Hello,

We supply instruments to assay laboratories and want a bench real-time PCR system for 96-well plates. It cycles a sealed plate through its temperatures and reads every well's fluorescence after each cycle. We expect to build 500 a year.

The plates are half-skirted, 127.76 x 85.48 mm, with one cut corner and 0.2 ml tubes on a 9 mm pitch. The tubes are 21 mm long and reach 14 mm below the skirt's edge. The film needs at least 150 N over the plate and must stay free of condensate.

A run is 40 cycles: 15 s at 95 °C and 60 s at 60 °C, finished within 100 minutes, with all wells within 0.5 °C. The plate then waits overnight at 4 °C. We read five dyes between 500 and 660 nm. Our assays are validated with a 488 nm argon laser, so that source stays. Its warm air must go into the labs' 4 inch hose.

The bench allows 650 mm width, 1,000 mm depth including the hose collar, 750 mm height and 80 kg. Other air must enter at the front and leave at the back. There is 250 mm free on the right. The plate has to come wholly out there, to be loaded from above.

Power is a 230 V, 10 A socket. A computer gives commands over 9-pin RS-232 and takes images over USB 2.0. The case needs only a mains button.

IEC 61010-1 applies, and laser class 1 to IEC 60825-1. A finger caught by anything moving at the plate's opening must meet no more than 15 N, and nothing above 60 °C may be within a hand's reach. Surfaces are wiped with 70% ethanol. A service engineer must be able to take the block out without disturbing the optics.

We have sheet-metal, machining and assembly shops, and regular suppliers of castings, plastics, rubber, extrusions, gears, springs, coatings and circuit boards.

Regards

**Design reasoning**

**Getting the plate out, in and clamped**

The plate has to leave on the right, sit in 96 tapered wells, be pressed from above and be seen from above. These needs compete for the same space, so I settle the motions first.

A drawer is the obvious way out. With the plate's long side along the case's depth, and its centre 156 mm right of the case's middle, it must travel 280 + 43 - 156 = 167 mm. That takes telescopic slides on both sides of the space where the block rises. A swing arm needs one shaft in two ball bearings, outside that space. It turns 108 degrees and reaches 212 mm beyond the case, within the 250 mm allowed. The plate then clears the side by 40 mm. I take the arm.

For clamping, I could lower a heated cover and push the plate down. The arm would then have to sink too, and the cover's drive would stand in the light path. I raise the block instead. In 40 mm it closes a 20 mm gap to the tubes, takes them in by 10 mm, and lifts the plate 10 mm off its tray and against a sprung cover. On the way down the tray holds the plate back and strips it from the wells.

The cover's four springs are 1.2 mm wire, 8.8 mm mean diameter, five coils: 6.0 N/mm each. They are preloaded by 6 mm and yield 2 mm more, so they give 4 x 6.0 x 8 = 192 N. With the foam light seal and roughly 6 kg on the carriage, I allow 300 N for the lift. A Tr10x2 screw needs about 300 x 4.5 x 0.28 = 380 N·mm, against the motor's 550. Its lead angle is 4 degrees, below the friction angle, so it holds the clamp without current.

The force runs through a 10 mm aluminium bed, four 16 mm posts and a 10 mm deck. The case and optics carry none of it. The carriage slides on two rods. One bush is round; the other is slotted towards the first, so that the warm carriage can grow.

The tube tips are 2.7 mm across and the wells 5.7 mm, so a tube finds its well if it is within 1.5 mm. The gears' 0.16 mm backlash alone becomes 0.16 x 161 / 30 = 0.86 mm at the plate's centre. A ball detent therefore draws the arm against its stops, and the inner stop is an eccentric, set with a plate seated in the block.

**Heat from below**

A wait at 4 °C rules out a resistance heater with a fan, which cannot go below room temperature. I use six 35 mm Peltier modules, wired as three pairs: 3 x 4.7 A x 24 V = 338 W. The time limit, less 300 s to warm the cover, leaves 142.5 - 75 = 67.5 s per cycle for two 35 °C ramps, or 1.04 °C/s. The drilled aluminium block weighs about 215 g and stores about 193 J/°C, so that rate takes some 200 W before losses.

Screws only round the edge would leave the middle modules poorly pressed. Each module has a centre hole, and an M3 screw with spring washers draws the block down through it: 1,200 N over 35 x 35 mm is 1 MPa. The sink is an extrusion with 30 mm deep, 3.3 mm wide channels, cooled by its own fan. The cover runs at 105 °C, hotter than the plate, to keep the film dry.

Sink, modules and block stand on a sled in two brass rails on the carriage. Clamping presses the sled down on the carriage, so the rails carry none of that load. The service engineer takes off the right cover, backs out one lock screw by six turns and pulls the drawer. The optics stay where they are.

**Light from above**

A scanning head would need two more precise motions over a hot plate. I image the whole plate with a cooled camera. The corner wells lie 59 mm off axis and the camera's lens is 333 mm away along the folded path. Without correction the line of sight would lean 10 degrees and drift 3.7 mm over a 21 mm tube. A Fresnel lens of 300 mm focal length above the cover brings it upright.

Laser light arrives by fibre, reflects from a 505 nm splitter and a fold mirror, and passes through a hole over each well. Fluorescence returns through the splitter and one of five filters, 520 to 650 nm, on a wheel that steps 72 degrees. A shutter on the lift closes the tray slot as the block rises. Its sensor and the lift's upper sensor must agree before the beam opens. Removing either case cover opens the laser's own interlock.

**Fitting it on the bench**

The laser head is 140 x 320 mm. With the lift, both supplies and the controller on the floor, the free corner is only 155 x 290 mm. The head goes on a shelf above, and its blower exhausts straight through a rear hood with a 100 mm collar.

Other air enters mainly through two front grilles and leaves through three 92 mm fans. At half their free flow, 600 W warms it by about 9 °C; the laser supply's losses add to that.

The case has about 2.3 m² of 1.5 mm steel, or 27 kg. At 3 mm the instrument would pass 80 kg, so I keep 1.5 mm and stiffen it with folds.

**Making 500 a year**

Case and chassis sheets are laser cut and folded, which needs no press tools; holes stay clear of the bends. The outer sheet is DC01, powder coated, except for the rear panel, which is galvanised like most of the hidden sheet. The bowed front panel, grille and button are moulded in PC-ABS, because folding cannot make the bow with its louvres, ribs and bosses. They need draft, even walls and slots open along the pull. The insulating frame round the block is moulded in PPS.

Bed, deck, carriage and cover are milled from 6061, with round inside corners. Shaft, rods and bushes are turned, and the gears hobbed. The tray's plate nest is milled from clear polycarbonate. Laser, camera, lenses, filters, motors, modules, fans, sensors and supplies are bought, and their hole patterns set my own.

**Order of assembly**

Feet, side panels, supplies and controller go on the base pan. The bed follows with its motors, posts and rods; then the carriage, whose nut is tightened after it has centred itself on the screw. The swing shaft and the block's drawer come next. The deck closes the frame with the heated cover already hanging from it. Optics, rear panel, laser shelf, front frame and front panel follow, then the mains wiring and covers.

**Check against the brief**

- Size: met, 560 wide, 909 deep with the hood, 640 high, where 650, 1,000 and 750 are allowed.
- Mass: about 65 kg by sum; to be weighed.
- Plate fit: met, the nest is 128.4 x 86.2 mm for a plate of 127.76 x 85.48 mm, and keyed to the cut corner.
- Plate wholly out on the right: met, 212 mm of room used.
- Film pressure: met by calculation, 192 N from the springs alone against the 150 N needed. Freedom from condensate: to be tested.
- Run time: I estimate 2 °C/s up and 1.3 °C/s down, hence about 80 minutes, plus 250 g x 0.9 x 80 °C / 60 W = 300 s to warm the cover, which can't be done before the plate is in; to be tested, as are 4 °C and the 0.5 °C spread.
- Five dyes with 488 nm argon light: channels provided; sensitivity to be tested.
- Laser exhaust: met, the 100 mm collar fits the 4 inch (101.6 mm) hose. Other air: met once the shutter has closed the tray's slot. Until then the fans also draw air in on the right, through 308 x 35 mm. That is still to be settled: the fans share the sensors' 24 V and need a switched supply, to stop them meanwhile, or the buyer must be asked to allow it. A row of 49 low slots in the rear panel, about a quarter of the front inlets' area, would also let the fans draw air in at the back, so the panel has none; how warm the two supplies then run has to be measured.
- Mains: met, 1,800 / 230 = 7.8 A from a 10 A socket.
- Serial, USB and single button: met.
- Block removal: met, but only just: pulled fully out, the drawer takes 246 of the 250 mm on the right. I expect about 30 N to part the connector.
- Finger force: missed. The shutter's springs give 9 N at full yield, after its weight. At full current the swing motor would put 1,200 N·mm on the arm, and at the slot's rear edge, 44 mm from the pivot, that is 27 N. On the way out the motor therefore runs on a quarter of its current once the arm has left its inner detent. The outer detent, which would pull the arm on, must still go, and the ball's travel without it has to be worked out. That leaves 1,200 / 4 / 44 = 7 N, or 11 N on a finger further in, 28 mm from the pivot; I still have to try whether it moves the arm against the ball's drag. But a hand thicker than 24 mm uses up the shutter's yield and meets the lift, which even on a third of its current can push with some 90 N. A switch must cut the lift motor as soon as the shutter begins to yield. Its place has to be worked out, and the way for its wires, since all 12 poles of the drawer's connector are taken.
- Hot surfaces: missed. A guard covers the heated cover's edges, but a hand through the open slot can reach its working face, about 80 mm inside. Fingers can reach the block too. Neither may be heated before the lift is up and its shutter latched across the slot, since a hand can push the sprung shutter down and open a 24 mm gap. Lift and latch must stay so until cover and block are below 60 °C; how long a plate then waits has to be measured. The latch and its drive have to be worked out.
- IEC 61010-1 and laser class 1: to be tested, the first only after the finger force and hot surfaces above are put right, since it would fail on them now.
- Ethanol: to be tested, above all on the polycarbonate nest round its screws.

The model that follows still has the outer detent, and doesn't yet have the lift motor's switch or the shutter's latch. All three hold up its release, and so does the air drawn in on the right, until it is stopped or the buyer allows it.

design.py (build123d, millimetres) builds the pieces and their assembly, and ends with product, the parts list, where each made piece names the folder of its shop programs. Its other words: bodies: what moves as one, the first standing still; joins: how the copies of a body hold; joints: a tree, each at 0 in the pose drawn; after: joints that move first; holds_by: the pair that keeps a setting, or hand, or load; stops: copies that meet at the end of a range; couples: gears, screws, belts and cables; followers: pushed along until they touch; springs: their two ends; order: each copy with the way it comes from, and how far; show: about six seconds of the product at work; comes_out: pulls right out; bends: pressed aside as the other moves; yearly: how many are made in a year; spec: the ratings, loads, sizes and flows of such a product; harnesses: wires and cables with their ends, holds and runs, cut to length. Part 1 of 4:

FILE: design.py
"""Real-time PCR system: a swing tray, a 96-well block in a drawer on a lift, a sprung heated cover and laser-lit imaging."""
from functools import cache
from math import acos, atan2, cos, degrees, pi, radians, sin, sqrt, tan

from build123d import *


# Case. The front seam lies at y = 0.
HALF, DEPTH, HEIGHT, CORNER = 280, 690, 640, 14
SHEET, PAN, FOOT = 1.5, 2, 20
BOTTOM, FLOOR, BACK = FOOT - SHEET, FOOT + PAN, DEPTH - 2 * SHEET
SEAM, SIDE_SEAM, TOP_SEAM, RIM, SILL = 1, 124, 32, 28, 80
PAN_HALF, PAN_TOP, PAN_ROW = 260, 50, 38
PAN_SCREWS = (-210, -70, 70, 210)
SIDE_RETURN, SIDE_SCREW_X, SIDE_SCREWS = 55, 240, (-280, 0, 280)
FEET = [(x, y) for x in (-200, 200) for y in (45, 640)]
COVER_X, COVER_ROWS = 264, (255, 570)
FRONT_RIM = 585  # the covers' front rims end clear of the punch that bends the corner
SLOT_Y, SLOT_TOP, RIM_R = (70, 378), 237, 4
LEDGE, LEDGE_Y, LINTEL_Z = 14, (20, 640), 247  # flanges that stiffen the covers' free edges
TAPE, TAPE_GAP, TAPE_HALF = (10, 4), 3, 262  # foam tape, free and squeezed; its reach under the front seam
RAIL_Z = HEIGHT - SHEET - TAPE_GAP

# Front panel, grille and power button
BOW, BOW_R, WALL, DRAFT = 92, 1240, 3.5, 1
SHUT_OFF, COVE, COVE_HALF = 3, WALL / 2, 274  # lean of the side walls behind the louvres; inside rounds, and their reach behind the grille
TOP_BEVEL, LOW_BEVEL = (585, 27), (82, 22)  # height of the crease, set-back
LOUVRES, LOUVRE_PITCH, LOUVRE_GAP, LOUVRE_DEPTH = 9, 9, 4, 16
UPPER_Z, LOWER_Z, GRILLE_H, GRILLE_WALL, NICHE_Y = 536.5, 133, 80, 3, -41
BADGE = {5: (-244, -165), 6: (-241, -177)}  # slot, counted from below: where it is closed
RIB, RIB_X, GRILLE_GATE = 2, range(-240, 241, 80), (5, 2.2)
PANEL_BOSSES = [(x, z) for x in (-240, 240) for z in (62, 602)]
PANEL_SLOT = (8.5, 5.8)  # the frame's slots point at the bosses' middle: they take the panel's shrinkage and keep it centred
GRILLE_BOSSES = [(x, LOWER_Z + z) for x in (-258, 258) for z in (-22.5, 22.5)]
BUTTON_X, BUTTON_Z, BUTTON, BUTTON_PAD, BUTTON_TRAVEL = -212, 119, 29, 46, 3

# Back
FAN, FAN_T, FAN_PITCH, FAN_HOLE = 92, 25, 82.5, 88
REAR_FANS = [(187, 507), (-187, 507), (-187, 399)]
INLET, FUSES, SERIAL = (-190, 175), [(-175, 216), (-205, 216)], (-198, 252)
SERIAL_SPAN, SERIAL_PITCH, HOLDER_FLATS = 12.5, 2.77, 11  # D-sub 9; the fuse holders' flats
USB, USB_SPAN = (60, 390), 14
EARTHS, PAN_EARTHS, FRAME_EARTH = [(-125, 175), (-100, 175)], [(-140, 660), (-110, 50)], (-150, 70)  # studs; the first is the inlet's own
WASHER = 0.5
HOOD_ROOT, HOOD_TIP, HOOD_DEPTH, HOOD_Z, HOOD_H = 132, 32, 128, 561, 50
HOOD_SCREWS = [(x, 586) for x in (-105, 105)]
COLLAR, COLLAR_H, COLLAR_Y = 100, 22, 73  # takes a 4 inch exhaust hose
SHELF_Z, SHELF_W, RAIL_W, BEAM_DROP = 460, 150, 50, 35
LASER, LASER_Y, OUTLET, OUTLET_Z = (140, 320, 132), 500, (120, 24), 577
LASER_HOLES = [(x, y) for x in (-50, 50) for y in (-130, 130)]
PORT_Z, BEAM_SHUTTER, INTERLOCKS = 40, (45, 25), [(x, 300) for x in (-13, 13)]

# Tray, about the plate's centre; x runs along the arm
PITCH, COLUMNS, ROWS = 9, 12, 8
PLATE, SKIRT, TUBE_L, TUBE_D, CONE_L, CONE = (127.76, 85.48), 7, 21, 6, 11, 17  # SBS plate of 0.2 ml tubes
PLATE_RIM, CUT_CORNER, HEADROOM = 2, 5.5, 15
NEST, NEST_DEPTH, NEST_Z, NEST_WINDOW, LEAD_IN, RELIEF_D, NOTCH_DEPTH = (128.4, 86.2), 4, 222, (126, 80), 1, 5, 2.5  # SBS nest
TRAY, TRAY_R, TRAY_T, TRAY_HOLES = (170, 127), 10, 6, (144, 115)
TRAY_AT, OUT, SWING = (140, -80), 18, 108  # plate's centre from the pivot; the arm's heading when out; its swing
ARM_Z = NEST_Z + NEST_DEPTH - 2 * TRAY_T
FINGER, FINGERS, STRIP_T, STRIP_IN, STRIP_OUT = 6.35, {"end": 14, "side": 11}, 0.3, 3, 9

# Lift, thermal stack and heated cover, about the block's centre
BLOCK_X, BLOCK_Y = 156, 200
PIVOT = (-TRAY_AT[1], TRAY_AT[0])
SLAB, BED_Z, POST_D, POST_THREAD, SPIGOT, SPIGOT_SEAT = 10, 66, 16, (6, 13), (9.97, 5), (10, 6)
LEGS = [(x, y) for x in (-70, 55) for y in (-120, 183)]
POSTS = [(x, y) for x in (-94, 94) for y in (-145, 185)]
RODS, ROD_D, BUSH_L = [(88, -104), (-88, 104)], 12, 35
BUSH_SEAT, BUSH_SLOT, BUSH_RELIEF = 16, 13, 13.5
BUSH_STEPS = [(20, BUSH_L - SLAB), (BUSH_SEAT - 0.04, SLAB)]
ACTUATOR, ACTUATOR_L, ACTUATOR_PITCH, ACTUATOR_PILOT = 56.4, 41, 47.14, 38.1  # NEMA 23
NUT_Z, NUT_STEPS, SCREW_HOLE = 72, [(16, 11), (30, 5)], 12
STROKE, SCREW_D, LEAD, SQUEEZE = 40, 10, 2, 2
BLOCK, BLOCK_BASE, BLOCK_H, FLANGE_T, BLOCK_THREAD, WELL_D, WELL_DEPTH = (73, 109), (79, 115), 14, 2, (3, 7.5), 5.7, 10.5
TAPER = tan(radians(CONE / 2))
TUBE_SEAT = CONE_L - (TUBE_D - WELL_D) / 2 / TAPER
PELTIER, PELTIER_X, PELTIER_Y, STACK_T, LEAD_Y = 35, (-18, 18), (-36, 0, 36), 4, 12
STACK_SCREWS, STACK_SEAT, DISCS = [(x, y) for x in PELTIER_X for y in PELTIER_Y], (7.5, 28), (7, 2.8)  # 1.2 kN through each module's middle
SINK, SINK_BASE, SINK_THREAD, CHANNEL, FIN_PITCH, FIN_PLACES = (120, 160, 40), 10, (4, 9), 3.3, 4.5, 26
FRAME_SCREWS = [(x, y) for x in (-47.5, 47.5) for y in PELTIER_Y[::2]] + [(0, -66), (0, 66)]
GASKET, GASKET_T, LIGHTENING = 2, 1.3, (5.4, 11.5)  # gaskets free and squeezed; holes between the wells
PLATEN_Z, PLATEN_T, SEAL_T, WINDOW = NEST_Z + HEADROOM, 8, 8, (76, 112)
BLOCK_Z = round(PLATEN_Z + SQUEEZE - TUBE_L + TUBE_SEAT - STROKE - BLOCK_H)
SINK_TOP = BLOCK_Z - STACK_T
SLED_X, SLED_HALF, SLED_T, TONGUE_HALF = (-80, 110), 85, 5, 35
SLED_TOP = SINK_TOP - SINK[2]
CARRIAGE_TOP, CARRIAGE_HALF = SLED_TOP - SLED_T, 92
SINK_HOLES = [(x, y) for x in PELTIER_X for y in (-66, 66)]
RAIL, RAIL_Y, RAIL_PLAY, RAIL_HOLES = (2 * CARRIAGE_HALF, 12, 8), 88, 0.15, [(x, 1.5) for x in (-70, 0, 70)]
LOCK, LOCK_L, LOCK_PIN, LOCK_HOLE = (82, -65), 60, 4.5, 5.1  # the screw stays in the sled; its end enters the carriage
PLUG_X, SOCKET_X, PLUG_Z, PLUG_BODY, PLUG_SPAN, PLUG_FEET = -107, -123, 146, (44, 12, 8), 27.5, [(15, -26), (15, 26)]
DUCT_Y, DUCT_L, DUCT_H, SINK_FAN_T = -135, 109, 38, 38
DUCT_HOLES = [(x, y) for x in (-70, 70) for y in (-174, -112)]
SHUTTER_X, SHUTTER_LIP, SHUTTER_LAP, SHUTTER_GIVE, SHUTTER_TAB = HALF - 4.5 - BLOCK_X, 11, 5, 29, (96, -112)
SHUTTER_TOP, SHUTTER_STUDS = SLOT_TOP + SHUTTER_LAP - STROKE, [(y, 183) for y in (-10, 100)]
GUIDES, GUIDE_L, FIN_AT, FIN_W, FIN_SLOT = [(102, -30), (102, 70)], 40, (93.5, 20), 40, (52, 2.5)
SHUTTER_SPRING = {"wire": 0.5, "outer": 8, "active_coils": 11, "free_length": 57, "fitted_length": GUIDE_L - SHEET}  # the shutter yields to under 10 N
APRON_X, APRON_ROWS, APRON_THREAD = 113, (-90, 84), (4, 8)
DECK_Z = PLATEN_Z + PLATEN_T + SEAL_T
DECK_TOP = DECK_Z + SLAB
SEAL_IN, SEAL_OUT, PLATEN, PLATEN_BOSS, LIGHT_HOLE = (78, 114), (86, 122), (100, 162), (74, 110, 3), 4.6
GUARD, GUARD_WINDOW, GUARD_HOLES = (54, 85), (89, 131), [(x, y) for x in (-30, 30) for y in (-93, 93)]
SPRINGS, SPRING_SEAT, SPRING_HOLE, GUIDE_HOLE = [(x, y) for x in (-36, 36) for y in (-74, 74)], 7, 11, 5.6  # the guides leave the hot platen room to grow
SPRING = {"wire": 1.2, "outer": 10, "active_coils": 5, "free_length": 21, "fitted_length": SEAL_T + SPRING_SEAT}
SENSOR_X, SENSOR_Y, SENSOR_L, SENSOR_GAP = -104, -60, 50, 1
SENSED = [(-CARRIAGE_HALF, CARRIAGE_TOP - SLAB + 1.5), (-CARRIAGE_HALF, CARRIAGE_TOP - SLAB / 2 + STROKE), (-TRAY[1] / 2, ARM_Z + TRAY_T / 2)]  # lift down, lift up, tray in
SENSOR_FOOT = [(SENSOR_X + 16, SENSOR_Y + y) for y in (-9, 9)]

# Swing drive
MODULE, PINION_TEETH, GEAR_TEETH, GEAR_W, GEAR_HUB, BACKLASH, GEAR_Z = 1, 20, 60, 12, 12, 0.08, 85
SWING_MOTOR = (PIVOT[0] - MODULE * (PINION_TEETH + GEAR_TEETH) / 2, PIVOT[1])
MOTOR, MOTOR_L, MOTOR_PITCH, MOTOR_PILOT, MOTOR_SHAFT, MOTOR_THREAD = 42, 40, 31, 22, 5, 5  # NEMA 17
STOP_R, STOP_D, STOP_L, SEAT_D, FLAT, SET_SCREW, BEARING, SHAFT_HOLE, END_PLAY = 21, 6, 28, 16, 7, 6, (12, 28, 8), 20, 0.3
PILOT_SEAT, STOP_HOLE, BEARING_SEAT, JOURNAL = MOTOR_PILOT + 0.1, STOP_D - 0.03, BEARING[1] + 0.02, BEARING[0] + 0.005  # bearing seats H7 and k5
HUB_D, HUB_H, HUB_THREAD, HUB_SET, DOWEL, DOWEL_SEAT, DOWEL_SLIP = 35, 20, (4, 10), 13, 3, 2.97, 3.03  # its set screw is reached over the shutter
CAM, CAM_THROW = (14, DECK_Z - ARM_Z + 2), 1.5  # the eccentric stop, set with a plate seated in the block
CAM_AT = (-(TRAY[1] + CAM[0]) / 2, -74 - CAM_THROW)
DETENT_R, DETENT_HOLE, DETENT_LEAD, BALL, PLUNGER_L, PLUNGER_GIVE = 24, 3.5, 1.5, 4.5, 22, 1  # the ball stops short of each hole's middle, and so draws the tray to its stop

# Optics, about the block's centre and the deck's top
FRESNEL, AXIS, BOX_HALF, BOX_H, BOX_FRONT = (86, 122, 2), 143, 69, 193, -85
BOX_FEET = [(x, y) for x in (-79, 79) for y in (-60, 100)]
BULKHEAD_Y, BULKHEAD_T, BULKHEAD_ROWS, BULKHEAD_THREAD, VIEW_D, HEAD_SEAT = 152, 10, (30, 170), (3, 8), 24, (6.5, 3.2)
BULKHEAD_HALF, BULKHEAD_LAP, MOUNT_BORE, MOUNT_THREAD = BOX_HALF - SHEET - 0.15, 2, 34, (4, 9)
MIRROR, SPLITTER, SPLITTER_Y, SPLITTER_HOLES = (80, 110, 3), (50, 36, 1), 100, [(-5, 16), (16, -5)]
MIRROR_BACK, MIRROR_HOLES = 6, [(-30, -40), (30, -40), (0, 35)]
MIRROR_SPRING = {"wire": 0.7, "outer": 6, "active_coils": 3, "free_length": 9, "fitted_length": 6}
WHEEL_D, WHEEL_T, WHEEL_GAP, FILTERS, FILTER_R, FILTER = 128, 5, 3, 5, 48, (25, 3.5)
WHEEL_RIM, TRAP = (1.5, 5.5), (3, 3)  # the wheel's rim runs in a groove of the bulkhead, as a light trap
FILTER_BORE, FILTER_SEAT = FILTER[0] - 3, FILTER[0] + 0.3
CAMERA_GAP, CAMERA_PITCH, CAMERA_FEET, LENS_SEAL = 44, 30, [(x, y) for x in (-48, 48) for y in (-15, 15)], (36, 36, 6)

# Electrics
BOARD, BOARD_AT = (150, 190, 1.6), (-115, 200, FOOT + 10)
BOARD_HOLES = [(x, y) for x in (-69, 69) for y in (-89, 0, 89)]
SUPPLY, SUPPLY_AT = (105, 218, 64), (-140, 520)
LASER_SUPPLY, LASER_SUPPLY_AT = (150, 200, 110), (30, 560)
RISER_X, RISER_Z, RISER_TIES = -34, 84, (140, 182, 218)
RISER_HOLES, CLIP_AT = [(RISER_X + 16, y) for y in RISER_TIES[::2]], (166, 347)
PLUGS = {  # the controller's sockets, unit after unit: wire, amps, and the nets on the unit's pins, with a dot for an open one
    "J1": [("supply", "AWG12", 20, "GND +24V")],
    "J2": [("stack", "AWG18 silicone", 4.7, "TEC1 TEC2 TEC3 TEC- TEC- TEC-")],
    "J3": [("down", "AWG26", 0.02, "+24A GND DOWN"), ("up", "AWG26", 0.1, "+24A GND UP"), ("in", "AWG26", 0.02, "+24A GND IN"), ("shut", "AWG26", 0.1, "+24A . GND SHUT")],
    "J4": [("block", "AWG26 silicone", 0.01, "T_BLOCK GND"), ("sink", "AWG26 silicone", 0.01, "T_SINK GND"), ("fan", "AWG26 silicone", 0.9, "+24F GND"),
           ("limit", "AWG26 silicone", 0.04, "LIMIT +24F")],
    "J5": [("lift", "AWG24", 1, "LIFT1 LIFT2 LIFT3 LIFT4"), ("swing", "AWG24", 1, "SWING1 SWING2 SWING3 SWING4")],
    "J6": [("cover", "AWG24 silicone", 2.5, "+24H HEATER T_COVER GND"), ("wheel", "AWG26", 1, "WHEEL1 . WHEEL2 WHEEL3 . WHEEL4"),
           ("home", "AWG26", 0.02, "+24A . GND HOME"), ("camera", "AWG26", 0.5, "+24A GND TRIGGER")],
    "J7": [*[(f"fan{k}", "AWG24", 0.25, "+24A GND") for k in (1, 2, 3)], ("serial", "AWG26", 0.01, ". TO_PC FROM_PC . GND"),  # RS-232, for a straight cable
           ("standby", "AWG26", 0.01, "LASER+ LASER-"), ("beam", "AWG26", 0.1, "SHUT BEAM-")],
}

X, Y, Z = Vector(1, 0, 0), Vector(0, 1, 0), Vector(0, 0, 1)
UP, DOWN = (Align.CENTER, Align.CENTER, Align.MIN), (Align.CENTER, Align.CENTER, Align.MAX)
CUT = Mode.SUBTRACT
THREAD = {3: 0.5, 4: 0.7, 5: 0.8, 6: 1, 8: 1}
CLEAR = {3: 3.4, 4: 4.5, 5: 5.5, 6: 6.6}
SUNK = {3: 6.9, 4: 9.2}  # countersinks for ISO 10642
CLINCH = {3: (4.2, 6.3, 1.5), 4: (5.4, 7.9, 2), 6: (8.7, 11, 4)}  # shank, body, height


def at(point, way=Z, spin=0):
    """A place whose z points along way."""
    return Plane(origin=point, z_dir=way, x_dir=Y if abs(way.X) == 1 else X).location * Rot(0, 0, spin)


def square(pitch, x=0, y=0):
    return [(x + a * pitch / 2, y + b * pitch / 2) for a in (-1, 1) for b in (-1, 1)]


def polar(r, angle):
    return r * cos(radians(angle)), r * sin(radians(angle))


def wall(y):
    """Upright plane at y, with x and z as its axes; it faces the front."""
    return Plane.XZ.offset(-y)


def bent(plane, points, start, end, t=SHEET, r=None):
    """A sheet whose middle runs through points, with inside radius r, from start to end along the plane's normal."""
    with BuildPart(mode=Mode.PRIVATE) as strip:
        with BuildLine(mode=Mode.PRIVATE) as middle:
            FilletPolyline(*points, radius=(r or t) + t / 2)
        with BuildSketch(plane.offset(start)):
            for side in (Side.LEFT, Side.RIGHT):
                add(Face(middle.wire().offset_2d(t / 2, side=side)))
        extrude(amount=end - start, dir=plane.z_dir)
    return strip.part


def pins(plane, points, d, depth):
    """Cutters for holes that go down from plane."""
    return [Solid.make_cylinder(d / 2, depth, Plane(plane.from_local_coords(p), z_dir=-plane.z_dir)) for p in points]


def tapped(plane, points, d, depth):
    """Cutters for blind threads, drilled three pitches deeper."""
    return pins(plane, points, d, depth) + pins(plane, points, d - THREAD[d], depth + 3 * THREAD[d])


def sunk(plane, points, d, depth):
    """Cutters for countersunk clearance holes."""
    cones = [Solid.make_cone(SUNK[d] / 2, 0, SUNK[d] / 2, Plane(plane.from_local_coords(p), z_dir=-plane.z_dir)) for p in points]
    return cones + pins(plane, points, CLEAR[d], depth)


def turned(*steps, bore=0, chamfer_by=0, z=0):
    """A stepped round piece that stands on z, from (diameter, length) pairs."""
    with BuildPart(mode=Mode.PRIVATE) as piece:
        for d, length in steps:
            with Locations((0, 0, z)):
                Cylinder(d / 2, length, align=UP)
            z += length
        if chamfer_by:
            rims = piece.edges().filter_by(GeomType.CIRCLE).sort_by(Axis.Z)
            chamfer([rims[0], rims[-1]], chamfer_by)
        if bore:
            Hole(bore / 2)
    return piece.part


# ---------------------------------------------------------------- mouldings

def bowed(profile, blend=0):
    """A profile of (depth behind the face, z) swept along the front's bow."""
    with BuildPart(mode=Mode.PRIVATE) as body:
        with BuildSketch(Plane.YZ.rotated((0, 0, -16))) as section:
            Polygon(*[(depth - BOW_R, z) for depth, z in profile], align=None)
            if blend:
                fillet(section.vertices().group_by(Axis.X)[0], blend)
        revolve(axis=Axis.Z, revolution_arc=32)
    return Pos(0, BOW_R - BOW) * body.part


def drafted(y, x, z, w, h, depth, taper=DRAFT, r=0):
    """A drafted pad about (x, z) that grows from y toward the front."""
    with BuildPart(mode=Mode.PRIVATE) as pad:
        with BuildSketch(wall(y)):
            with Locations((x, z)):
                RectangleRounded(w, h, r) if r else Rectangle(w, h)
        extrude(amount=depth, taper=taper)
    return pad.part


def peg(y, x, z, d, depth, taper):
    """A drafted round pad about (x, z) that grows from y toward the front."""
    return Solid.make_cone(d / 2, d / 2 - depth * tan(radians(taper)), depth, Plane((x, y, z), z_dir=-Y))


def face_y(x):
    return BOW_R - BOW - sqrt(BOW_R**2 - x**2)


@cache
def front_body(inset, lean=DRAFT):
    """The front's outer form, or what lies inset behind it; its sides lean about the niche's floor."""
    (high, high_back), (low, low_back) = TOP_BEVEL, LOW_BEVEL
    half = HALF - inset - NICHE_Y * tan(radians(lean - DRAFT))
    with BuildPart(mode=Mode.PRIVATE) as body:
        add(drafted(-SEAM / 2, 0, (HEIGHT + BOTTOM) / 2, 2 * half, HEIGHT - BOTTOM - 2 * inset, BOW + 5, lean, CORNER - inset))
        add(bowed([(inset + 2 * low_back, 2 * BOTTOM - low), (inset, low), (inset, high), (inset + 2 * high_back, 2 * HEIGHT - high),
                   (2 * BOW, 2 * HEIGHT - high), (2 * BOW, 2 * BOTTOM - low)], 9 - inset), mode=Mode.INTERSECT)
        face = [f for f in body.faces() if f.normal_at().Y < -0.5]
        fillet([e for e in body.edges() if sum(e in f.edges() for f in face) == 1], max(5 - inset, 2))
    return body.part


def louvre_slots(middle, closed):
    """Cutters for a row of slots; closed gives the span in x that a slot leaves standing."""
    slots = []
    for k in range(LOUVRES):
        z = middle + (k - (LOUVRES - 1) / 2) * LOUVRE_PITCH
        root, mouth = LOUVRE_GAP / 2 - 0.2, LOUVRE_GAP / 2 + 0.15
        slot = bowed([(-1, z - mouth), (-1, z + mouth), (LOUVRE_DEPTH, z + root), (LOUVRE_DEPTH, z - root)])
        if k in closed:
            left, right = closed[k]
            slot -= drafted(NICHE_Y, (left + right) / 2, z, right - left + 1, LOUVRE_PITCH, BOW)
        slots += slot.solids()
    return slots


def niche(grow, r=0):
    """The grille's recess across the front."""
    with BuildPart(mode=Mode.PRIVATE) as recess:
        add(drafted(NICHE_Y + grow, 0, LOWER_Z, 2 * HALF + 20, GRILLE_H + 0.4 + 2 * grow, BOW, -DRAFT))
        if r:
            fillet(recess.edges().filter_by(Axis.X).group_by(Axis.Y)[-1], r)
    return recess.part


@cache
def panel_room():
    with BuildPart(mode=Mode.PRIVATE) as room:
        add(front_body(WALL))
        add(niche(WALL, COVE + WALL), mode=CUT)
        fillet(room.edges(Select.NEW), COVE)
        add(drafted(NICHE_Y, 0, UPPER_Z, 2 * HALF, LOUVRES * LOUVRE_PITCH, BOW, -DRAFT) - front_body(WALL, SHUT_OFF), mode=CUT)
    return room.part


def make_front_panel():
    with BuildPart() as panel:
        add(front_body(0))
        add([niche(0), panel_room()], mode=CUT)
        add(drafted(NICHE_Y, 0, LOWER_Z, 2 * COVE_HALF, GRILLE_H + WALL, WALL) - niche(0, COVE))
        add(louvre_slots(UPPER_Z, BADGE), mode=CUT)
        low, high = LOWER_Z + GRILLE_H, TOP_BEVEL[0] - 3
        add([drafted(face_y(x) + 12, x, (low + high) / 2, RIB - 0.3, high - low, 10, -DRAFT) for x in RIB_X])
        add([peg(-SHEET, x, z, 11, BOW, -0.5) & front_body(WALL / 2) for x, z in PANEL_BOSSES])  # cored bosses for M5 inserts
        add([peg(-SHEET - 9, x, z, 6, 44, 0.5) for x, z in PANEL_BOSSES] + pins(wall(-SHEET - 9), PANEL_BOSSES, 6, 9), mode=CUT)
        behind = NICHE_Y + WALL  # air windows and fixing holes in the niche's floor
        add([drafted(behind, x, LOWER_Z, 62, 56, WALL, 0, 6) for x in range(-140, 211, 70)], mode=CUT)
        add(pins(wall(NICHE_Y), GRILLE_BOSSES, CLEAR[3], WALL) + pins(wall(NICHE_Y), [(BUTTON_X, BUTTON_Z)], 12.4, WALL), mode=CUT)
    return panel.part


def make_grille():
    with BuildPart() as grille:
        add(front_body(0) & drafted(NICHE_Y, 0, LOWER_Z, 2 * HALF + 20, GRILLE_H, BOW, 0.6))
        add(front_body(GRILLE_WALL, SHUT_OFF), mode=CUT)
        add(louvre_slots(LOWER_Z, {}), mode=CUT)
        add(drafted(NICHE_Y, BUTTON_X, LOWER_Z, BUTTON_PAD, 66, BOW, r=2) & bowed([(-0.6, 0), (-0.6, HEIGHT), (GRILLE_WALL, HEIGHT), (GRILLE_WALL, 0)]))  # bezel
        with Locations((0, GRILLE_WALL - BOW, LOWER_Z - GRILLE_H / 2)):  # land for the gate
            Box(*GRILLE_GATE, 2, align=(Align.CENTER, Align.MAX, Align.MIN))
        add([drafted(face_y(x) + 10, x, LOWER_Z, RIB, GRILLE_H - 2, 8.5, -DRAFT) for x in range(-160, 241, 40)])
        reach = NICHE_Y - face_y(GRILLE_BOSSES[0][0])
        add([peg(NICHE_Y, x, z, 6, reach - 2, -0.6) for x, z in GRILLE_BOSSES])
        add(pins(wall(NICHE_Y - reach + 5), GRILLE_BOSSES, 2.3, reach - 5), mode=CUT)
        add(drafted(face_y(BUTTON_X) + 8, BUTTON_X, BUTTON_Z, BUTTON + 0.8, BUTTON + 0.8, 16, -DRAFT), mode=CUT)
        add(drafted(face_y(BUTTON_X) + 8, BUTTON_X, BUTTON_Z + BUTTON + 1, BUTTON + 0.8, BUTTON - 3, 16, -DRAFT) - front_body(0.6), mode=CUT)
    return grille.part


BUTTON_BACK, BUTTON_GRIP, BUTTON_RIM = round(face_y(BUTTON_X)) + 12, 8, BUTTON + 4


def button_room():
    with BuildPart(mode=Mode.PRIVATE) as room:
        add(drafted(BUTTON_BACK, BUTTON_X, BUTTON_Z, BUTTON - 4, BUTTON - 4, 20) & front_body(2.5))
        fillet(room.edges() - room.faces().sort_by(Axis.Y)[-1].edges(), 1)  # half the wall
    return room.part


def make_power_button():
    with BuildPart() as button:
        add(drafted(BUTTON_BACK, BUTTON_X, BUTTON_Z, BUTTON, BUTTON, 20, r=1.5) & front_body(0.5))
        add(drafted(BUTTON_BACK, BUTTON_X, BUTTON_Z, BUTTON_RIM, BUTTON_RIM, 2.5, r=1.5))  # keeps it captive behind the grille
        add(button_room(), mode=CUT)
        add(peg(BUTTON_BACK - 3, BUTTON_X, BUTTON_Z, 9, 20, -DRAFT) & front_body(WALL / 2))
        add(peg(BUTTON_BACK - 3, BUTTON_X, BUTTON_Z, 5.99, BUTTON_GRIP - 3, 0.52), mode=CUT)  # grips the switch's 6 mm plunger
    return button.part


# ---------------------------------------------------------------- case and chassis

def cover(side, ledge):
    """One side and its share of the top; side is -1 at the left, and the lower edge is turned in from y = ledge."""
    m, first = SHEET / 2, SEAM / 2
    outer, top, seam, low = side * (HALF - m), HEIGHT - m, TOP_SEAM + side * SEAM / 2, SIDE_SEAM + SEAM / 2
    lip, flat = side * (HALF - RIM), side * (HALF - CORNER - 1)
    with BuildPart(mode=Mode.PRIVATE) as skin:
        add(bent(Plane.XZ, [(outer, low), (outer, top), (seam, top)], -BACK, -first, r=CORNER - SHEET))
        with Locations((outer, first, FRONT_RIM + 1)):  # relief for the front rim
            Box(2 * SHEET, 4 * SHEET, HEIGHT, align=DOWN, mode=CUT)
        for y, high in ((first + m, FRONT_RIM), (DEPTH - m, HEIGHT - CORNER - 1)):
            add(bent(Plane.XY, [(lip, y), (outer, y), (outer, DEPTH / 2)], low, high))
        add(bent(Plane.YZ, [(DEPTH / 2, top), (DEPTH - m, top), (DEPTH - m, HEIGHT - RIM)], *sorted((flat, seam))))
        fillet(skin.edges().filter_by(Axis.Y).sort_by_distance((seam, DEPTH, HEIGHT - RIM))[0], RIM_R)
        with Locations((outer, (ledge + LEDGE_Y[1]) / 2, low)):  # relief for the ledge
            Box(2 * SHEET, LEDGE_Y[1] - ledge + 2 * SHEET, 4 * SHEET, mode=CUT)
        add(bent(Plane.XZ, [(outer, low + RIM), (outer, low + m), (side * (HALF - SHEET - LEDGE), low + m)], -LEDGE_Y[1], -ledge))
        with Locations(Location((lip, DEPTH, HEIGHT - RIM), (0, side * 45, 0))):  # mitre between the two rims
            Box(0.6, 4, 2 * RIM - 14, mode=CUT)
        add(pins(wall(0), [(side * COVER_X, z) for z in COVER_ROWS], CLEAR[4], DEPTH), mode=CUT)
    return skin.part


def make_left_cover():
    return cover(-1, LEDGE_Y[0])


def make_right_cover():
    with BuildPart() as skin:
        add(cover(1, SLOT_Y[1] + 12))
        with BuildSketch(Plane.YZ.offset(HALF)):
            with Locations((sum(SLOT_Y) / 2, SLOT_TOP / 2)):
                RectangleRounded(SLOT_Y[1] - SLOT_Y[0], SLOT_TOP, 6)
        extrude(amount=-SHEET, mode=CUT)
    return skin.part


def make_lintel():
    x, z = HALF - 1.5 * SHEET, LINTEL_Z + SHEET / 2
    return bent(Plane.XZ, [(x, z + 20), (x, z), (HALF - SHEET - LEDGE, z)], -LEDGE_Y[1], -LEDGE_Y[0])


def make_side_panel():
    m = SHEET / 2
    with BuildPart() as panel:
        add(bent(Plane.XZ, [(HALF - m, SIDE_SEAM - SEAM / 2), (HALF - m, BOTTOM + m), (HALF - SIDE_RETURN, BOTTOM + m)],
                 (SEAM - DEPTH) / 2, (DEPTH - SEAM) / 2, r=CORNER - SHEET))
        add(pins(Plane.XY.offset(FOOT), [(SIDE_SCREW_X, y) for y in SIDE_SCREWS], CLEAR[4], SHEET), mode=CUT)
    return panel.part


def unit_holes(size, centre=(0, 0)):
    """The four threads under a supply."""
    return [(centre[0] + a * (size[0] / 2 - 15), centre[1] + b * (size[1] / 2 - 25)) for a in (-1, 1) for b in (-1, 1)]


SIDE_NUTS = [(x, DEPTH / 2 + y) for x in (-SIDE_SCREW_X, SIDE_SCREW_X) for y in SIDE_SCREWS]
SUPPLY_HOLES = unit_holes(SUPPLY, SUPPLY_AT) + unit_holes(LASER_SUPPLY, LASER_SUPPLY_AT)
STANDOFFS = [(BOARD_AT[0] + x, BOARD_AT[1] + y) for x, y in BOARD_HOLES]
PAN_NUTS = [(x, PAN_ROW) for x in PAN_SCREWS]
SHELF_NUTS = [(x, SHELF_Z - BEAM_DROP) for x in (15 - SHELF_W / 2, SHELF_W / 2 - 15)]
RAIL_NUTS = [(TOP_SEAM + x, RAIL_Z - BEAM_DROP) for x in (15 - RAIL_W / 2, RAIL_W / 2 - 15)]
COVER_HOLES = [(x, z) for x in (-COVER_X, COVER_X) for z in COVER_ROWS]
INLET_HOLES, SERIAL_HOLES, USB_HOLES = [[(x - span, z), (x + span, z)] for (x, z), span in ((INLET, 20), (SERIAL, SERIAL_SPAN), (USB, USB_SPAN))]


def make_base_pan():
    m, z = PAN / 2, FOOT + PAN / 2
    floor = Plane.XY.offset(FLOOR)
    with BuildPart() as pan:
        add(bent(Plane.XZ, [(m - PAN_HALF, PAN_TOP), (m - PAN_HALF, z), (PAN_HALF - m, z), (PAN_HALF - m, PAN_TOP)], 2 * PAN + 1 - BACK, -2 * PAN - 1, PAN))
        add(bent(Plane.YZ, [(m, PAN_TOP), (m, z), (BACK - m, z), (BACK - m, PAN_TOP)], 2 * PAN + 1 - PAN_HALF, PAN_HALF - 2 * PAN - 1, PAN))
        add(pins(wall(0), PAN_NUTS, CLINCH[4][0], BACK) + pins(floor, SIDE_NUTS, CLINCH[4][0], PAN) + pins(floor, FEET, CLINCH[6][0], PAN), mode=CUT)
        add(pins(floor, [(BLOCK_X + x, BLOCK_Y + y) for x, y in LEGS], CLEAR[6], PAN), mode=CUT)
        add(pins(floor, SUPPLY_HOLES + RISER_HOLES, CLEAR[4], PAN) + pins(floor, STANDOFFS, CLINCH[3][0], PAN) + pins(floor, PAN_EARTHS, 4, PAN), mode=CUT)
    return pan.part


def make_front_frame():
    m, half = SHEET / 2, HALF - 5.5
    with BuildPart() as frame:
        add(bent(Plane.XY, [(m - half, -15), (m - half, -m), (half - m, -m), (half - m, -15)], BOTTOM + 10, HEIGHT - 10))
        for span in ((-TAPE_HALF, TOP_SEAM - RAIL_W / 2 - 0.5), (TOP_SEAM + RAIL_W / 2 + 0.5, TAPE_HALF)):  # seats for the seam's tape
            add(bent(Plane.YZ, [(-m, HEIGHT - 20), (-m, RAIL_Z - m), (LEDGE, RAIL_Z - m)], *span))
        with BuildSketch(wall(0)):  # air windows behind both grilles, and one for the switch
            with Locations((40, LOWER_Z), (0, UPPER_Z)):
                with GridLocations(135, 0, 3, 1):
                    RectangleRounded(120, 80, 8)
            with Locations((BUTTON_X, BUTTON_Z)):
                RectangleRounded(60, 60, 8)
            for (x, z), (far_x, far_z) in zip(PANEL_BOSSES, reversed(PANEL_BOSSES)):
                with Locations((x, z)):
                    SlotOverall(*PANEL_SLOT, rotation=degrees(atan2(far_z - z, far_x - x)))
        extrude(amount=SHEET, mode=CUT)
        for points, d in ((PAN_NUTS + SHELF_NUTS + RAIL_NUTS, CLEAR[4]), (COVER_HOLES + [FRAME_EARTH], 4)):
            add(pins(wall(-SHEET), points, d, SHEET), mode=CUT)
    return frame.part


def make_rear_panel():
    m, half, flatted = SHEET / 2, HALF - 4, Circle(6.2) & Rectangle(HOLDER_FLATS + 0.3, 13)
    with BuildPart() as panel:
        add(bent(Plane.XY, [(m - half, BACK - 18), (m - half, BACK + m), (half - m, BACK + m), (half - m, BACK - 18)], BOTTOM + 9, HEIGHT - 9))
        with BuildSketch(wall(BACK)):
            for centre, size in (((0, OUTLET_Z), OUTLET), (INLET, (28, 20.5)), (SERIAL, (20, 11.4)), (USB, (19, 15))):  # exhaust, IEC C14 inlet, D-sub 9, USB
                with Locations(centre):
                    RectangleRounded(*size, 2)
            with Locations(SERIAL):
                SlotCenterToCenter(2 * SERIAL_SPAN, 3.1)
            with Locations(*FUSES):
                add(flatted)
        extrude(amount=-SHEET, mode=CUT)
        screws = PAN_NUTS + SHELF_NUTS + RAIL_NUTS + HOOD_SCREWS + [p for fan in REAR_FANS for p in square(FAN_PITCH, *fan)]
        for points, d in ((REAR_FANS, FAN_HOLE), (screws, CLEAR[4]), (COVER_HOLES, CLINCH[4][0]), (INLET_HOLES + USB_HOLES + [CLIP_AT], CLEAR[3]), (EARTHS, 4)):
            add(pins(wall(BACK), points, d, SHEET), mode=CUT)
    return panel.part


def make_rear_sill():
    half, low, top = HALF - SHEET - 0.3, FOOT + 0.3, SIDE_SEAM - SEAM / 2
    with BuildPart() as sill:
        with BuildSketch(wall(DEPTH)) as outline:
            Polygon((-half, low), (half, low), (half, top), (HALF - RIM, top), (HALF - RIM, SILL), (RIM - HALF, SILL), (RIM - HALF, top), (-half, top), align=None)
            fillet(outline.vertices().group_by(Axis.Y)[0], CORNER - SHEET)
        extrude(amount=SHEET)
        add(pins(wall(BACK), PAN_NUTS, CLEAR[4], 2 * SHEET), mode=CUT)
    return sill.part


def beam(width):
    """A channel from the front frame to the rear panel, its top on z = 0"""
    m, half = SHEET / 2, width / 2
    with BuildPart(mode=Mode.PRIVATE) as channel:
        add(bent(Plane.XZ, [(m - half, -22), (m - half, -m), (half - m, -m), (half - m, -22)], 4 - BACK, -4))
        add(bent(Plane.YZ, [(m, -BEAM_DROP - 8), (m, -m), (BACK - m, -m), (BACK - m, -BEAM_DROP - 8)], 4 - half, half - 4))
        add(pins(wall(0), [(x, -BEAM_DROP) for x in (15 - half, half - 15)], CLINCH[4][0], BACK), mode=CUT)
    return channel.part


def make_ridge_rail():
    with BuildPart() as rail:
        add(beam(RAIL_W))
        add(pins(Plane.XY, INTERLOCKS, 8.2, SHEET), mode=CUT)
    return rail.part


def make_shelf():
    with BuildPart() as shelf:
        add(beam(SHELF_W))
        add(pins(Plane.XY, [(x, LASER_Y + y) for x, y in LASER_HOLES], CLEAR[4], SHEET), mode=CUT)
    return shelf.part


def make_hood_floor():
    with BuildPart() as floor:
        with BuildSketch() as outline:
            Polygon((-HOOD_ROOT, 0), (HOOD_ROOT, 0), (HOOD_TIP, HOOD_DEPTH), (-HOOD_TIP, HOOD_DEPTH), align=None)
            fillet(outline.vertices(), 3 * SHEET)
        extrude(amount=SHEET)
    return floor.part


def make_hood_top():
    with BuildPart() as top:
        add(make_hood_floor())
        with Locations((0, COLLAR_Y)):
            Hole(COLLAR / 2 - SHEET)
    return top.part


def make_hood_wall():
    with BuildPart() as band:
        with BuildSketch() as outline:
            add(make_hood_floor().faces().sort_by(Axis.Z)[0])
            offset(amount=-SHEET, mode=CUT)
            Rectangle(2 * HOOD_SCREWS[1][0] - 20, 4 * SHEET, mode=CUT)
        extrude(amount=HOOD_H - 2 * SHEET, dir=Z)
        add(pins(wall(0), [(x, z - HOOD_Z - SHEET) for x, z in HOOD_SCREWS], CLINCH[4][0], SHEET), mode=CUT)
    return band.part


def make_collar():
    return turned((COLLAR, COLLAR_H), bore=COLLAR - 2 * SHEET)


# ---------------------------------------------------------------- tray and swing drive

HUB_HOLES, HUB_DOWEL = [polar(13, a) for a in (60, 180, 300)], polar(13, 120)
TRAY_SCREWS = [(a * TRAY_HOLES[0] / 2, b * TRAY_HOLES[1] / 2) for a in (-1, 1) for b in (-1, 1)]


def make_tray_arm():
    near, far, edge = TRAY_AT[0] - TRAY[0] / 2, TRAY_AT[0] + TRAY[0] / 2, TRAY_AT[1] + TRAY[1] / 2
    with BuildPart() as arm:
        with BuildSketch() as outline:
            Polygon((-22, 21), (-22, -26), (near, -26), (near, -40), (far - 4, -40), (far - 4, edge + 3), (32, 21), align=None)
            fillet(outline.vertices().group_by(Axis.X)[0], 20)
            fillet(outline.vertices().sort_by_distance((near, -26))[0], 5)
            fillet(outline.vertices().sort_by_distance((far, edge + 3))[0], 2)
            with Locations(TRAY_AT):
                RectangleRounded(*TRAY, TRAY_R)
                with BuildSketch(mode=Mode.PRIVATE) as window:
                    Polygon((78, -50), (78, 50), (60, 56.5), (-60, 56.5), (-78, 50), (-78, -50), (-60, -56.5), (60, -56.5), align=None)
                    fillet(window.vertices(), 3)
                add(window.sketch, mode=CUT)
        extrude(amount=TRAY_T)
        top = Plane.XY.offset(TRAY_T)
        add(pins(top, [(0, 0)], SEAT_D, TRAY_T) + pins(top, HUB_HOLES, CLEAR[4], TRAY_T) + pins(top, [HUB_DOWEL], DOWEL_SLIP, TRAY_T), mode=CUT)
        add(pins(top, [(TRAY_AT[0] + x, TRAY_AT[1] + y) for x, y in TRAY_SCREWS], 4, TRAY_T), mode=CUT)
    return arm.part


STRIPS = {"end": [Rot(0, 0, a) * Pos(0, NEST[0] / 2) for a in (90, 270)], "side": [Rot(0, 0, a) * Pos(0, NEST[1] / 2) for a in (0, 180)]}


def adapter_notches():
    """Finger notches across the long sides, and seats for the screw heads."""
    with BuildSketch(mode=Mode.PRIVATE) as notches:
        RectangleRounded(64, 110, 3)
        with GridLocations(TRAY_HOLES[0], TRAY_HOLES[1] + 8, 2, 2):
            SlotCenterToCenter(8, 10, rotation=90)
    return notches.sketch


def adapter_beds():
    """Beds for the finger strips in the underside"""
    with BuildSketch(mode=Mode.PRIVATE) as beds:
        for kind, places in STRIPS.items():
            with Locations(*[place * Pos(0, (STRIP_OUT - STRIP_IN) / 2 - 1) for place in places]):
                RectangleRounded(FINGERS[kind] * FINGER + 4, STRIP_IN + STRIP_OUT + 5, 3)
    return beds.sketch


def keyed(size, r=0):
    """A plate's outline, with its cut corner."""
    with BuildSketch(mode=Mode.PRIVATE) as outline:
        Rectangle(*size)
        chamfer(outline.vertices().sort_by_distance(size)[0], CUT_CORNER)
        fillet(outline.vertices().sort_by_distance(size)[:5 if r else 2], r or 3)
    return outline.sketch


NEST_RELIEFS = [(a * NEST[0] / 2, b * NEST[1] / 2) for a, b in ((-1, 1), (-1, -1), (1, -1))]


def make_plate_adapter():
    top = Plane.XY.offset(TRAY_T)
    with BuildPart() as adapter:
        add(ring(TRAY, NEST_WINDOW, TRAY_T, TRAY_R))
        extrude(top * keyed(NEST), -NEST_DEPTH, mode=CUT)
        chamfer(adapter.faces().sort_by(Axis.Z)[-1].inner_wires()[0].edges(), LEAD_IN)
        add(pins(top, NEST_RELIEFS, RELIEF_D, TRAY_T), mode=CUT)  # corner reliefs
        extrude(top * adapter_notches(), -NOTCH_DEPTH, mode=CUT)
        extrude(adapter_beds(), TRAY_T - NEST_DEPTH, mode=CUT)
        add(pins(top, TRAY_SCREWS, CLEAR[4], TRAY_T), mode=CUT)
    return adapter.part


def finger_strip(count):
    """Its top lies on z = 0 and the nest's wall at y = 0; the inner fingers carry the plate's skirt."""
    m, half = STRIP_T / 2, count * FINGER / 2
    with BuildPart(mode=Mode.PRIVATE) as strip:
        add(bent(Plane.YZ, [(-STRIP_IN, -m), (STRIP_OUT - 1.8, -m), (STRIP_OUT, -m - 1.8)], -half, half, STRIP_T, 2 * STRIP_T))
        with BuildSketch():
            with Locations((0, -STRIP_IN), (0, STRIP_OUT + 2)):
                with GridLocations(FINGER, 0, count - 1, 1):
                    Rectangle(0.6, 10)
            with Locations((0, 4.3)):
                with GridLocations(FINGER, 0, count, 1):
                    Circle(0.9)
        extrude(amount=-4, mode=CUT)
    return strip.part


def make_end_strip():
    return finger_strip(FINGERS["end"])


def make_side_strip():
    return finger_strip(FINGERS["side"])


def make_arm_hub():
    with BuildPart() as hub:
        add(turned((HUB_D, HUB_H), bore=SEAT_D, chamfer_by=0.5))
        add(tapped(Plane.XY.offset(HUB_H), HUB_HOLES, *HUB_THREAD) + pins(Plane.YZ.offset(HUB_D), [(0, HUB_SET)], SET_SCREW, HUB_D), mode=CUT)
        add(pins(Plane.XY.offset(HUB_H), [HUB_DOWEL], DOWEL_SEAT, HUB_H), mode=CUT)
    return hub.part


SHAFT_Z = BED_Z + SLAB - BEARING[2]
SHAFT_STEPS = [(JOURNAL, BEARING[2]), (SEAT_D - 0.03, GEAR_Z + GEAR_W + GEAR_HUB - BED_Z - SLAB), (20, ARM_Z - HUB_H - GEAR_Z - GEAR_W - GEAR_HUB),
               (SEAT_D - 0.03, DECK_Z - ARM_Z + HUB_H - END_PLAY), (JOURNAL, BEARING[2] + END_PLAY)]
SHAFT_FLATS, FLAT_L = (GEAR_Z + GEAR_W + GEAR_HUB / 2 - SHAFT_Z, ARM_Z - HUB_H + HUB_SET - SHAFT_Z), 8


def make_swing_shaft():
    with BuildPart() as shaft:
        add(turned(*SHAFT_STEPS, chamfer_by=0.5))
        with Locations(*[(FLAT + 5, 0, z) for z in SHAFT_FLATS]):
            Box(10, 20, FLAT_L, mode=CUT)
    return shaft.part


def spur(teeth):
    """Involute outline, 20 degrees, with a tooth on +x."""
    pitch, angle = MODULE * teeth / 2, radians(20)
    base, root, tip = pitch * cos(angle), pitch - 1.25 * MODULE, pitch + MODULE
    involute = lambda a: tan(a) - a
    half = lambda r: (pi * MODULE / 2 - BACKLASH) / (2 * pitch) + involute(angle) - involute(acos(min(base / r, 1)))
    point = lambda r, a: (r * cos(a), r * sin(a))
    start = max(base, root)
    radii = [start + (tip - start) * k / 4 for k in range(5)]
    step = 2 * pi / teeth
    with BuildLine(mode=Mode.PRIVATE) as tooth:
        for side in (-1, 1):
            Spline(*[point(r, side * half(r)) for r in radii])
            if root < base:
                Line(point(root, side * half(root)), point(base, side * half(base)))
        ThreePointArc(point(tip, -half(tip)), point(tip, 0), point(tip, half(tip)))
        ThreePointArc(point(root, half(root)), point(root, step / 2), point(root, step - half(root)))
    return Face(Wire([edge.rotate(Axis.Z, 360 * k / teeth) for k in range(teeth) for edge in tooth.edges()]))


STOP_PIN = polar(STOP_R, 180 + SWING / 2 - OUT)
DETENT, DETENT_HOLES = (PIVOT[0], PIVOT[1] - DETENT_R), [polar(DETENT_R, 270 - OUT + a) for a in (-DETENT_LEAD, SWING + DETENT_LEAD)]
GEAR_STEPS = [(MODULE * (GEAR_TEETH + 2), GEAR_W), (32, GEAR_HUB)]
PINION_STEPS = [(16, 8), (MODULE * (PINION_TEETH + 2), GEAR_W)]


def make_gear():
    with BuildPart() as gear:
        extrude(spur(GEAR_TEETH), GEAR_W)
        Cylinder(GEAR_STEPS[1][0] / 2, GEAR_W + GEAR_HUB, align=UP)
        Hole(SEAT_D / 2)
        add(pins(Plane.XY.offset(GEAR_W), [STOP_PIN], STOP_HOLE, GEAR_W) + pins(Plane.YZ.offset(16), [(0, GEAR_W + GEAR_HUB / 2)], SET_SCREW, 16), mode=CUT)
        add(pins(Plane.XY.offset(GEAR_W), DETENT_HOLES, DETENT_HOLE, GEAR_W), mode=CUT)
    return gear.part


def make_pinion():
    hub, length = PINION_STEPS[0]
    with BuildPart() as pinion:
        Cylinder(hub / 2, length, align=UP)
        extrude(Pos(0, 0, length) * spur(PINION_TEETH), GEAR_W)
        Hole(MOTOR_SHAFT / 2)
        add(pins(Plane.YZ.offset(hub / 2), [(0, length / 2)], 3, hub / 2), mode=CUT)
    return pinion.part


# ---------------------------------------------------------------- frame and lift

def slab():
    with BuildPart(mode=Mode.PRIVATE) as plate:
        with BuildSketch():
            with Locations((0, (POSTS[0][1] + POSTS[1][1]) / 2)):
                RectangleRounded(2 * POSTS[2][0] + 24, POSTS[1][1] - POSTS[0][1] + 24, 6)
        extrude(amount=SLAB)
        add(pins(Plane.XY.offset(SLAB), POSTS, CLEAR[6], SLAB) + pins(Plane.XY.offset(SLAB), [PIVOT], SHAFT_HOLE, SLAB), mode=CUT)
    return plate.part


def make_bed():
    top = Plane.XY.offset(SLAB)
    with BuildPart() as bed:
        add(slab())
        for points, d in ((RODS + LEGS, CLEAR[6]), ([(0, 0)], ACTUATOR_PILOT + 0.1), ([SWING_MOTOR], PILOT_SEAT), (SENSOR_FOOT, 4), ([DETENT], 8),
                          (square(ACTUATOR_PITCH), CLEAR[4]), (square(MOTOR_PITCH, *SWING_MOTOR), CLEAR[3])):
            add(pins(top, points, d, SLAB), mode=CUT)
        add(pins(top, [PIVOT], BEARING_SEAT, BEARING[2]) + pins(top, RODS + POSTS, *SPIGOT_SEAT), mode=CUT)
        with BuildSketch():  # the stop pin meets this slot's end when the tray is out
            play = degrees(0.5 / STOP_R)
            SlotArc(Edge.make_circle(STOP_R, Plane((*PIVOT, 0)), 180 - SWING / 2, 180 + SWING / 2 - play), STOP_D + 1)
        extrude(amount=SLAB, mode=CUT)
    return bed.part


def make_deck():
    top = Plane.XY.offset(SLAB)
    with BuildPart() as deck:
        add(slab())
        with BuildSketch():
            RectangleRounded(*WINDOW, 6)
            with Locations((0, DUCT_Y - 14)):  # air for the sink's fan
                RectangleRounded(FAN + 8, FAN, 10)
        extrude(amount=SLAB, mode=CUT)
        with BuildSketch(top):
            RectangleRounded(FRESNEL[0] + 1, FRESNEL[1] + 1, 6)
        extrude(amount=-FRESNEL[2], mode=CUT)
        add(pins(top, SPRINGS, GUIDE_HOLE, SLAB) + pins(top, BOX_FEET + GUARD_HOLES, 4, SLAB) + pins(top, [CAM_AT], 5, SLAB) + pins(top, [SHUTTER_TAB], 8, SLAB), mode=CUT)
        add(pins(Plane.XY.offset(SPIGOT_SEAT[1]), POSTS, *SPIGOT_SEAT), mode=CUT)
        add(pins(Plane.XY.offset(SPRING_SEAT), SPRINGS, SPRING_HOLE, SPRING_SEAT) + pins(Plane.XY.offset(BEARING[2]), [PIVOT], BEARING_SEAT, BEARING[2]), mode=CUT)
    return deck.part


def make_tray_stop():
    with BuildPart() as stop:
        add(turned(CAM, chamfer_by=0.5))
        with Locations((0, -CAM_THROW)):
            Hole(CLEAR[5] / 2)
    return stop.part


LEG_STEPS, POST_STEPS = [(POST_D, BED_Z - FLOOR)], [SPIGOT, (POST_D, DECK_Z - BED_Z - SLAB), SPIGOT]


def pillar(steps):
    with BuildPart(mode=Mode.PRIVATE) as post:
        add(turned(*steps, chamfer_by=0.5))
        add(tapped(Plane.XY.offset(sum(h for _, h in steps)), [(0, 0)], *POST_THREAD) + tapped(-Plane.XY, [(0, 0)], *POST_THREAD), mode=CUT)
    return post.part


def make_leg():
    return pillar(LEG_STEPS)


def make_post():
    return pillar(POST_STEPS)


ROD_FOOT = CARRIAGE_TOP - BUSH_L - BED_Z - SLAB
CLIP_Z, CLIP = SPIGOT[1] + ROD_FOOT + BUSH_L + STROKE, (9, 1.15)  # groove for a DIN 6799 clip
ROD_STEPS = [SPIGOT, (POST_D, ROD_FOOT), (ROD_D - 0.04, BUSH_L + STROKE + 4)]


def make_guide_rod():
    with BuildPart() as rod:
        add(turned(*ROD_STEPS, chamfer_by=0.5))
        add([Pos(0, 0, CLIP_Z) * turned((POST_D, CLIP[1]), bore=CLIP[0]), *tapped(-Plane.XY, [(0, 0)], *POST_THREAD)], mode=CUT)
    return rod.part


def make_bush():
    return turned(*BUSH_STEPS, bore=ROD_D, chamfer_by=0.5)


def make_slotted_bush():
    """Its slot points at the other rod, so the warm carriage can grow."""
    with BuildPart() as bush:
        add(turned(*BUSH_STEPS, chamfer_by=0.5))
        with BuildSketch():
            SlotOverall(BUSH_SLOT, ROD_D)
        extrude(amount=BUSH_L, mode=CUT)
        add(pins(-Plane.XY, [(0, 0)], BUSH_RELIEF, BUSH_L - SLAB - 2), mode=CUT)
    return bush.part

NUT_HOLES, NUT_TOP = square(16), NUT_Z + sum(h for _, h in NUT_STEPS)
SLEEVE = (NUT_STEPS[1][0], CARRIAGE_TOP - SLAB - NUT_TOP)
RAIL_SCREWS = [(side * x, side * (RAIL_Y + y)) for side in (-1, 1) for x, y in RAIL_HOLES]


def make_nut_sleeve():
    with BuildPart() as sleeve:
        add(turned(SLEEVE, bore=SCREW_HOLE, chamfer_by=0.5))
        add(pins(-Plane.XY, NUT_HOLES, CLEAR[3] + 0.4, SLEEVE[1]), mode=CUT)
    return sleeve.part


def make_carriage():
    top, half, front, tongue = Plane.XY.offset(SLAB), CARRIAGE_HALF, DUCT_Y - DUCT_L / 2 - SHEET, SOCKET_X - 47
    with BuildPart() as carriage:
        with BuildSketch() as outline:
            Polygon((-78, front), (78, front), (78, -118), (APRON_X, -118), (APRON_X, -78), (half, -78), (half, 72), (APRON_X, 72), (APRON_X, 96), (-74, 96), (-74, 118), (-102, 118),
                    (-102, TONGUE_HALF), (tongue, TONGUE_HALF), (tongue, -TONGUE_HALF), (-half, -TONGUE_HALF), (-half, -100), (-78, -100), align=None)
            fillet(outline.vertices(), 5)
        extrude(amount=SLAB)
        for points, d in ((RODS, BUSH_SEAT), ([(0, 0)], SCREW_HOLE), (NUT_HOLES, CLEAR[3]), ([LOCK], LOCK_HOLE), (DUCT_HOLES, 4), (RAIL_SCREWS + [(SOCKET_X - x, y) for x, y in PLUG_FEET], 3)):
            add(pins(top, points, d, SLAB), mode=CUT)
        add(pins(top, NUT_HOLES, *HEAD_SEAT) + tapped(Plane.YZ.offset(APRON_X), [(y, SLAB / 2) for y in APRON_ROWS], *APRON_THREAD), mode=CUT)
    return carriage.part


def make_drawer_rail():
    with BuildPart() as rail:
        Box(*RAIL, align=UP)
        with Locations((0, SLED_HALF + RAIL_PLAY - RAIL_Y)):
            Box(RAIL[0], RAIL[1], SLED_T + 2 * RAIL_PLAY, align=(Align.CENTER, Align.MAX, Align.MIN), mode=CUT)
        add(sunk(Plane.XY.offset(RAIL[2]), RAIL_HOLES, 3, RAIL[2]), mode=CUT)
    return rail.part


def make_sled():
    """The floor of the block's drawer; its ears stop on the rails' ends."""
    back, front = SLED_X
    with BuildPart() as sled:
        with BuildSketch() as outline:
            side = [(front, SLED_HALF + 9), (CARRIAGE_HALF, SLED_HALF + 9), (CARRIAGE_HALF, SLED_HALF), (back, SLED_HALF), (back, TONGUE_HALF), (PLUG_X, TONGUE_HALF)]
            Polygon(*side, *[(x, -y) for x, y in reversed(side)], align=None)
            fillet([v for v in outline.vertices() if v.X != CARRIAGE_HALF], 5)
            with Locations(FIN_AT):
                SlotOverall(*FIN_SLOT, rotation=90, mode=CUT)
        extrude(amount=SLED_T)
        top = Plane.XY.offset(SLED_T)
        add(sunk(-Plane.XY, SINK_HOLES, 4, SLED_T) + pins(top, [*GUIDES, LOCK], 5, SLED_T) + pins(top, [(PLUG_X + x, y) for x, y in PLUG_FEET], 3, SLED_T), mode=CUT)
    return sled.part


def connector_bracket(height):
    """Its face lies on x = 0, with the connector's middle at that height."""
    m = SHEET / 2
    with BuildPart(mode=Mode.PRIVATE) as bracket:
        add(bent(Plane.XZ, [(22, m), (m, m), (m, height + 11)], 1 - TONGUE_HALF, TONGUE_HALF - 1))
        with Locations((0, 0, height)):
            Box(4 * SHEET, PLUG_BODY[0] + 1, PLUG_BODY[1] + 1, mode=CUT)
        add(pins(Plane.YZ.offset(SHEET), [(y, height) for y in (-PLUG_SPAN, PLUG_SPAN)], CLEAR[3], SHEET) + pins(Plane.XY.offset(SHEET), PLUG_FEET, CLEAR[3], SHEET), mode=CUT)
    return bracket.part


def make_plug_bracket():
    return connector_bracket(PLUG_Z - SLED_TOP)


def make_socket_bracket():
    return connector_bracket(PLUG_Z - CARRIAGE_TOP)
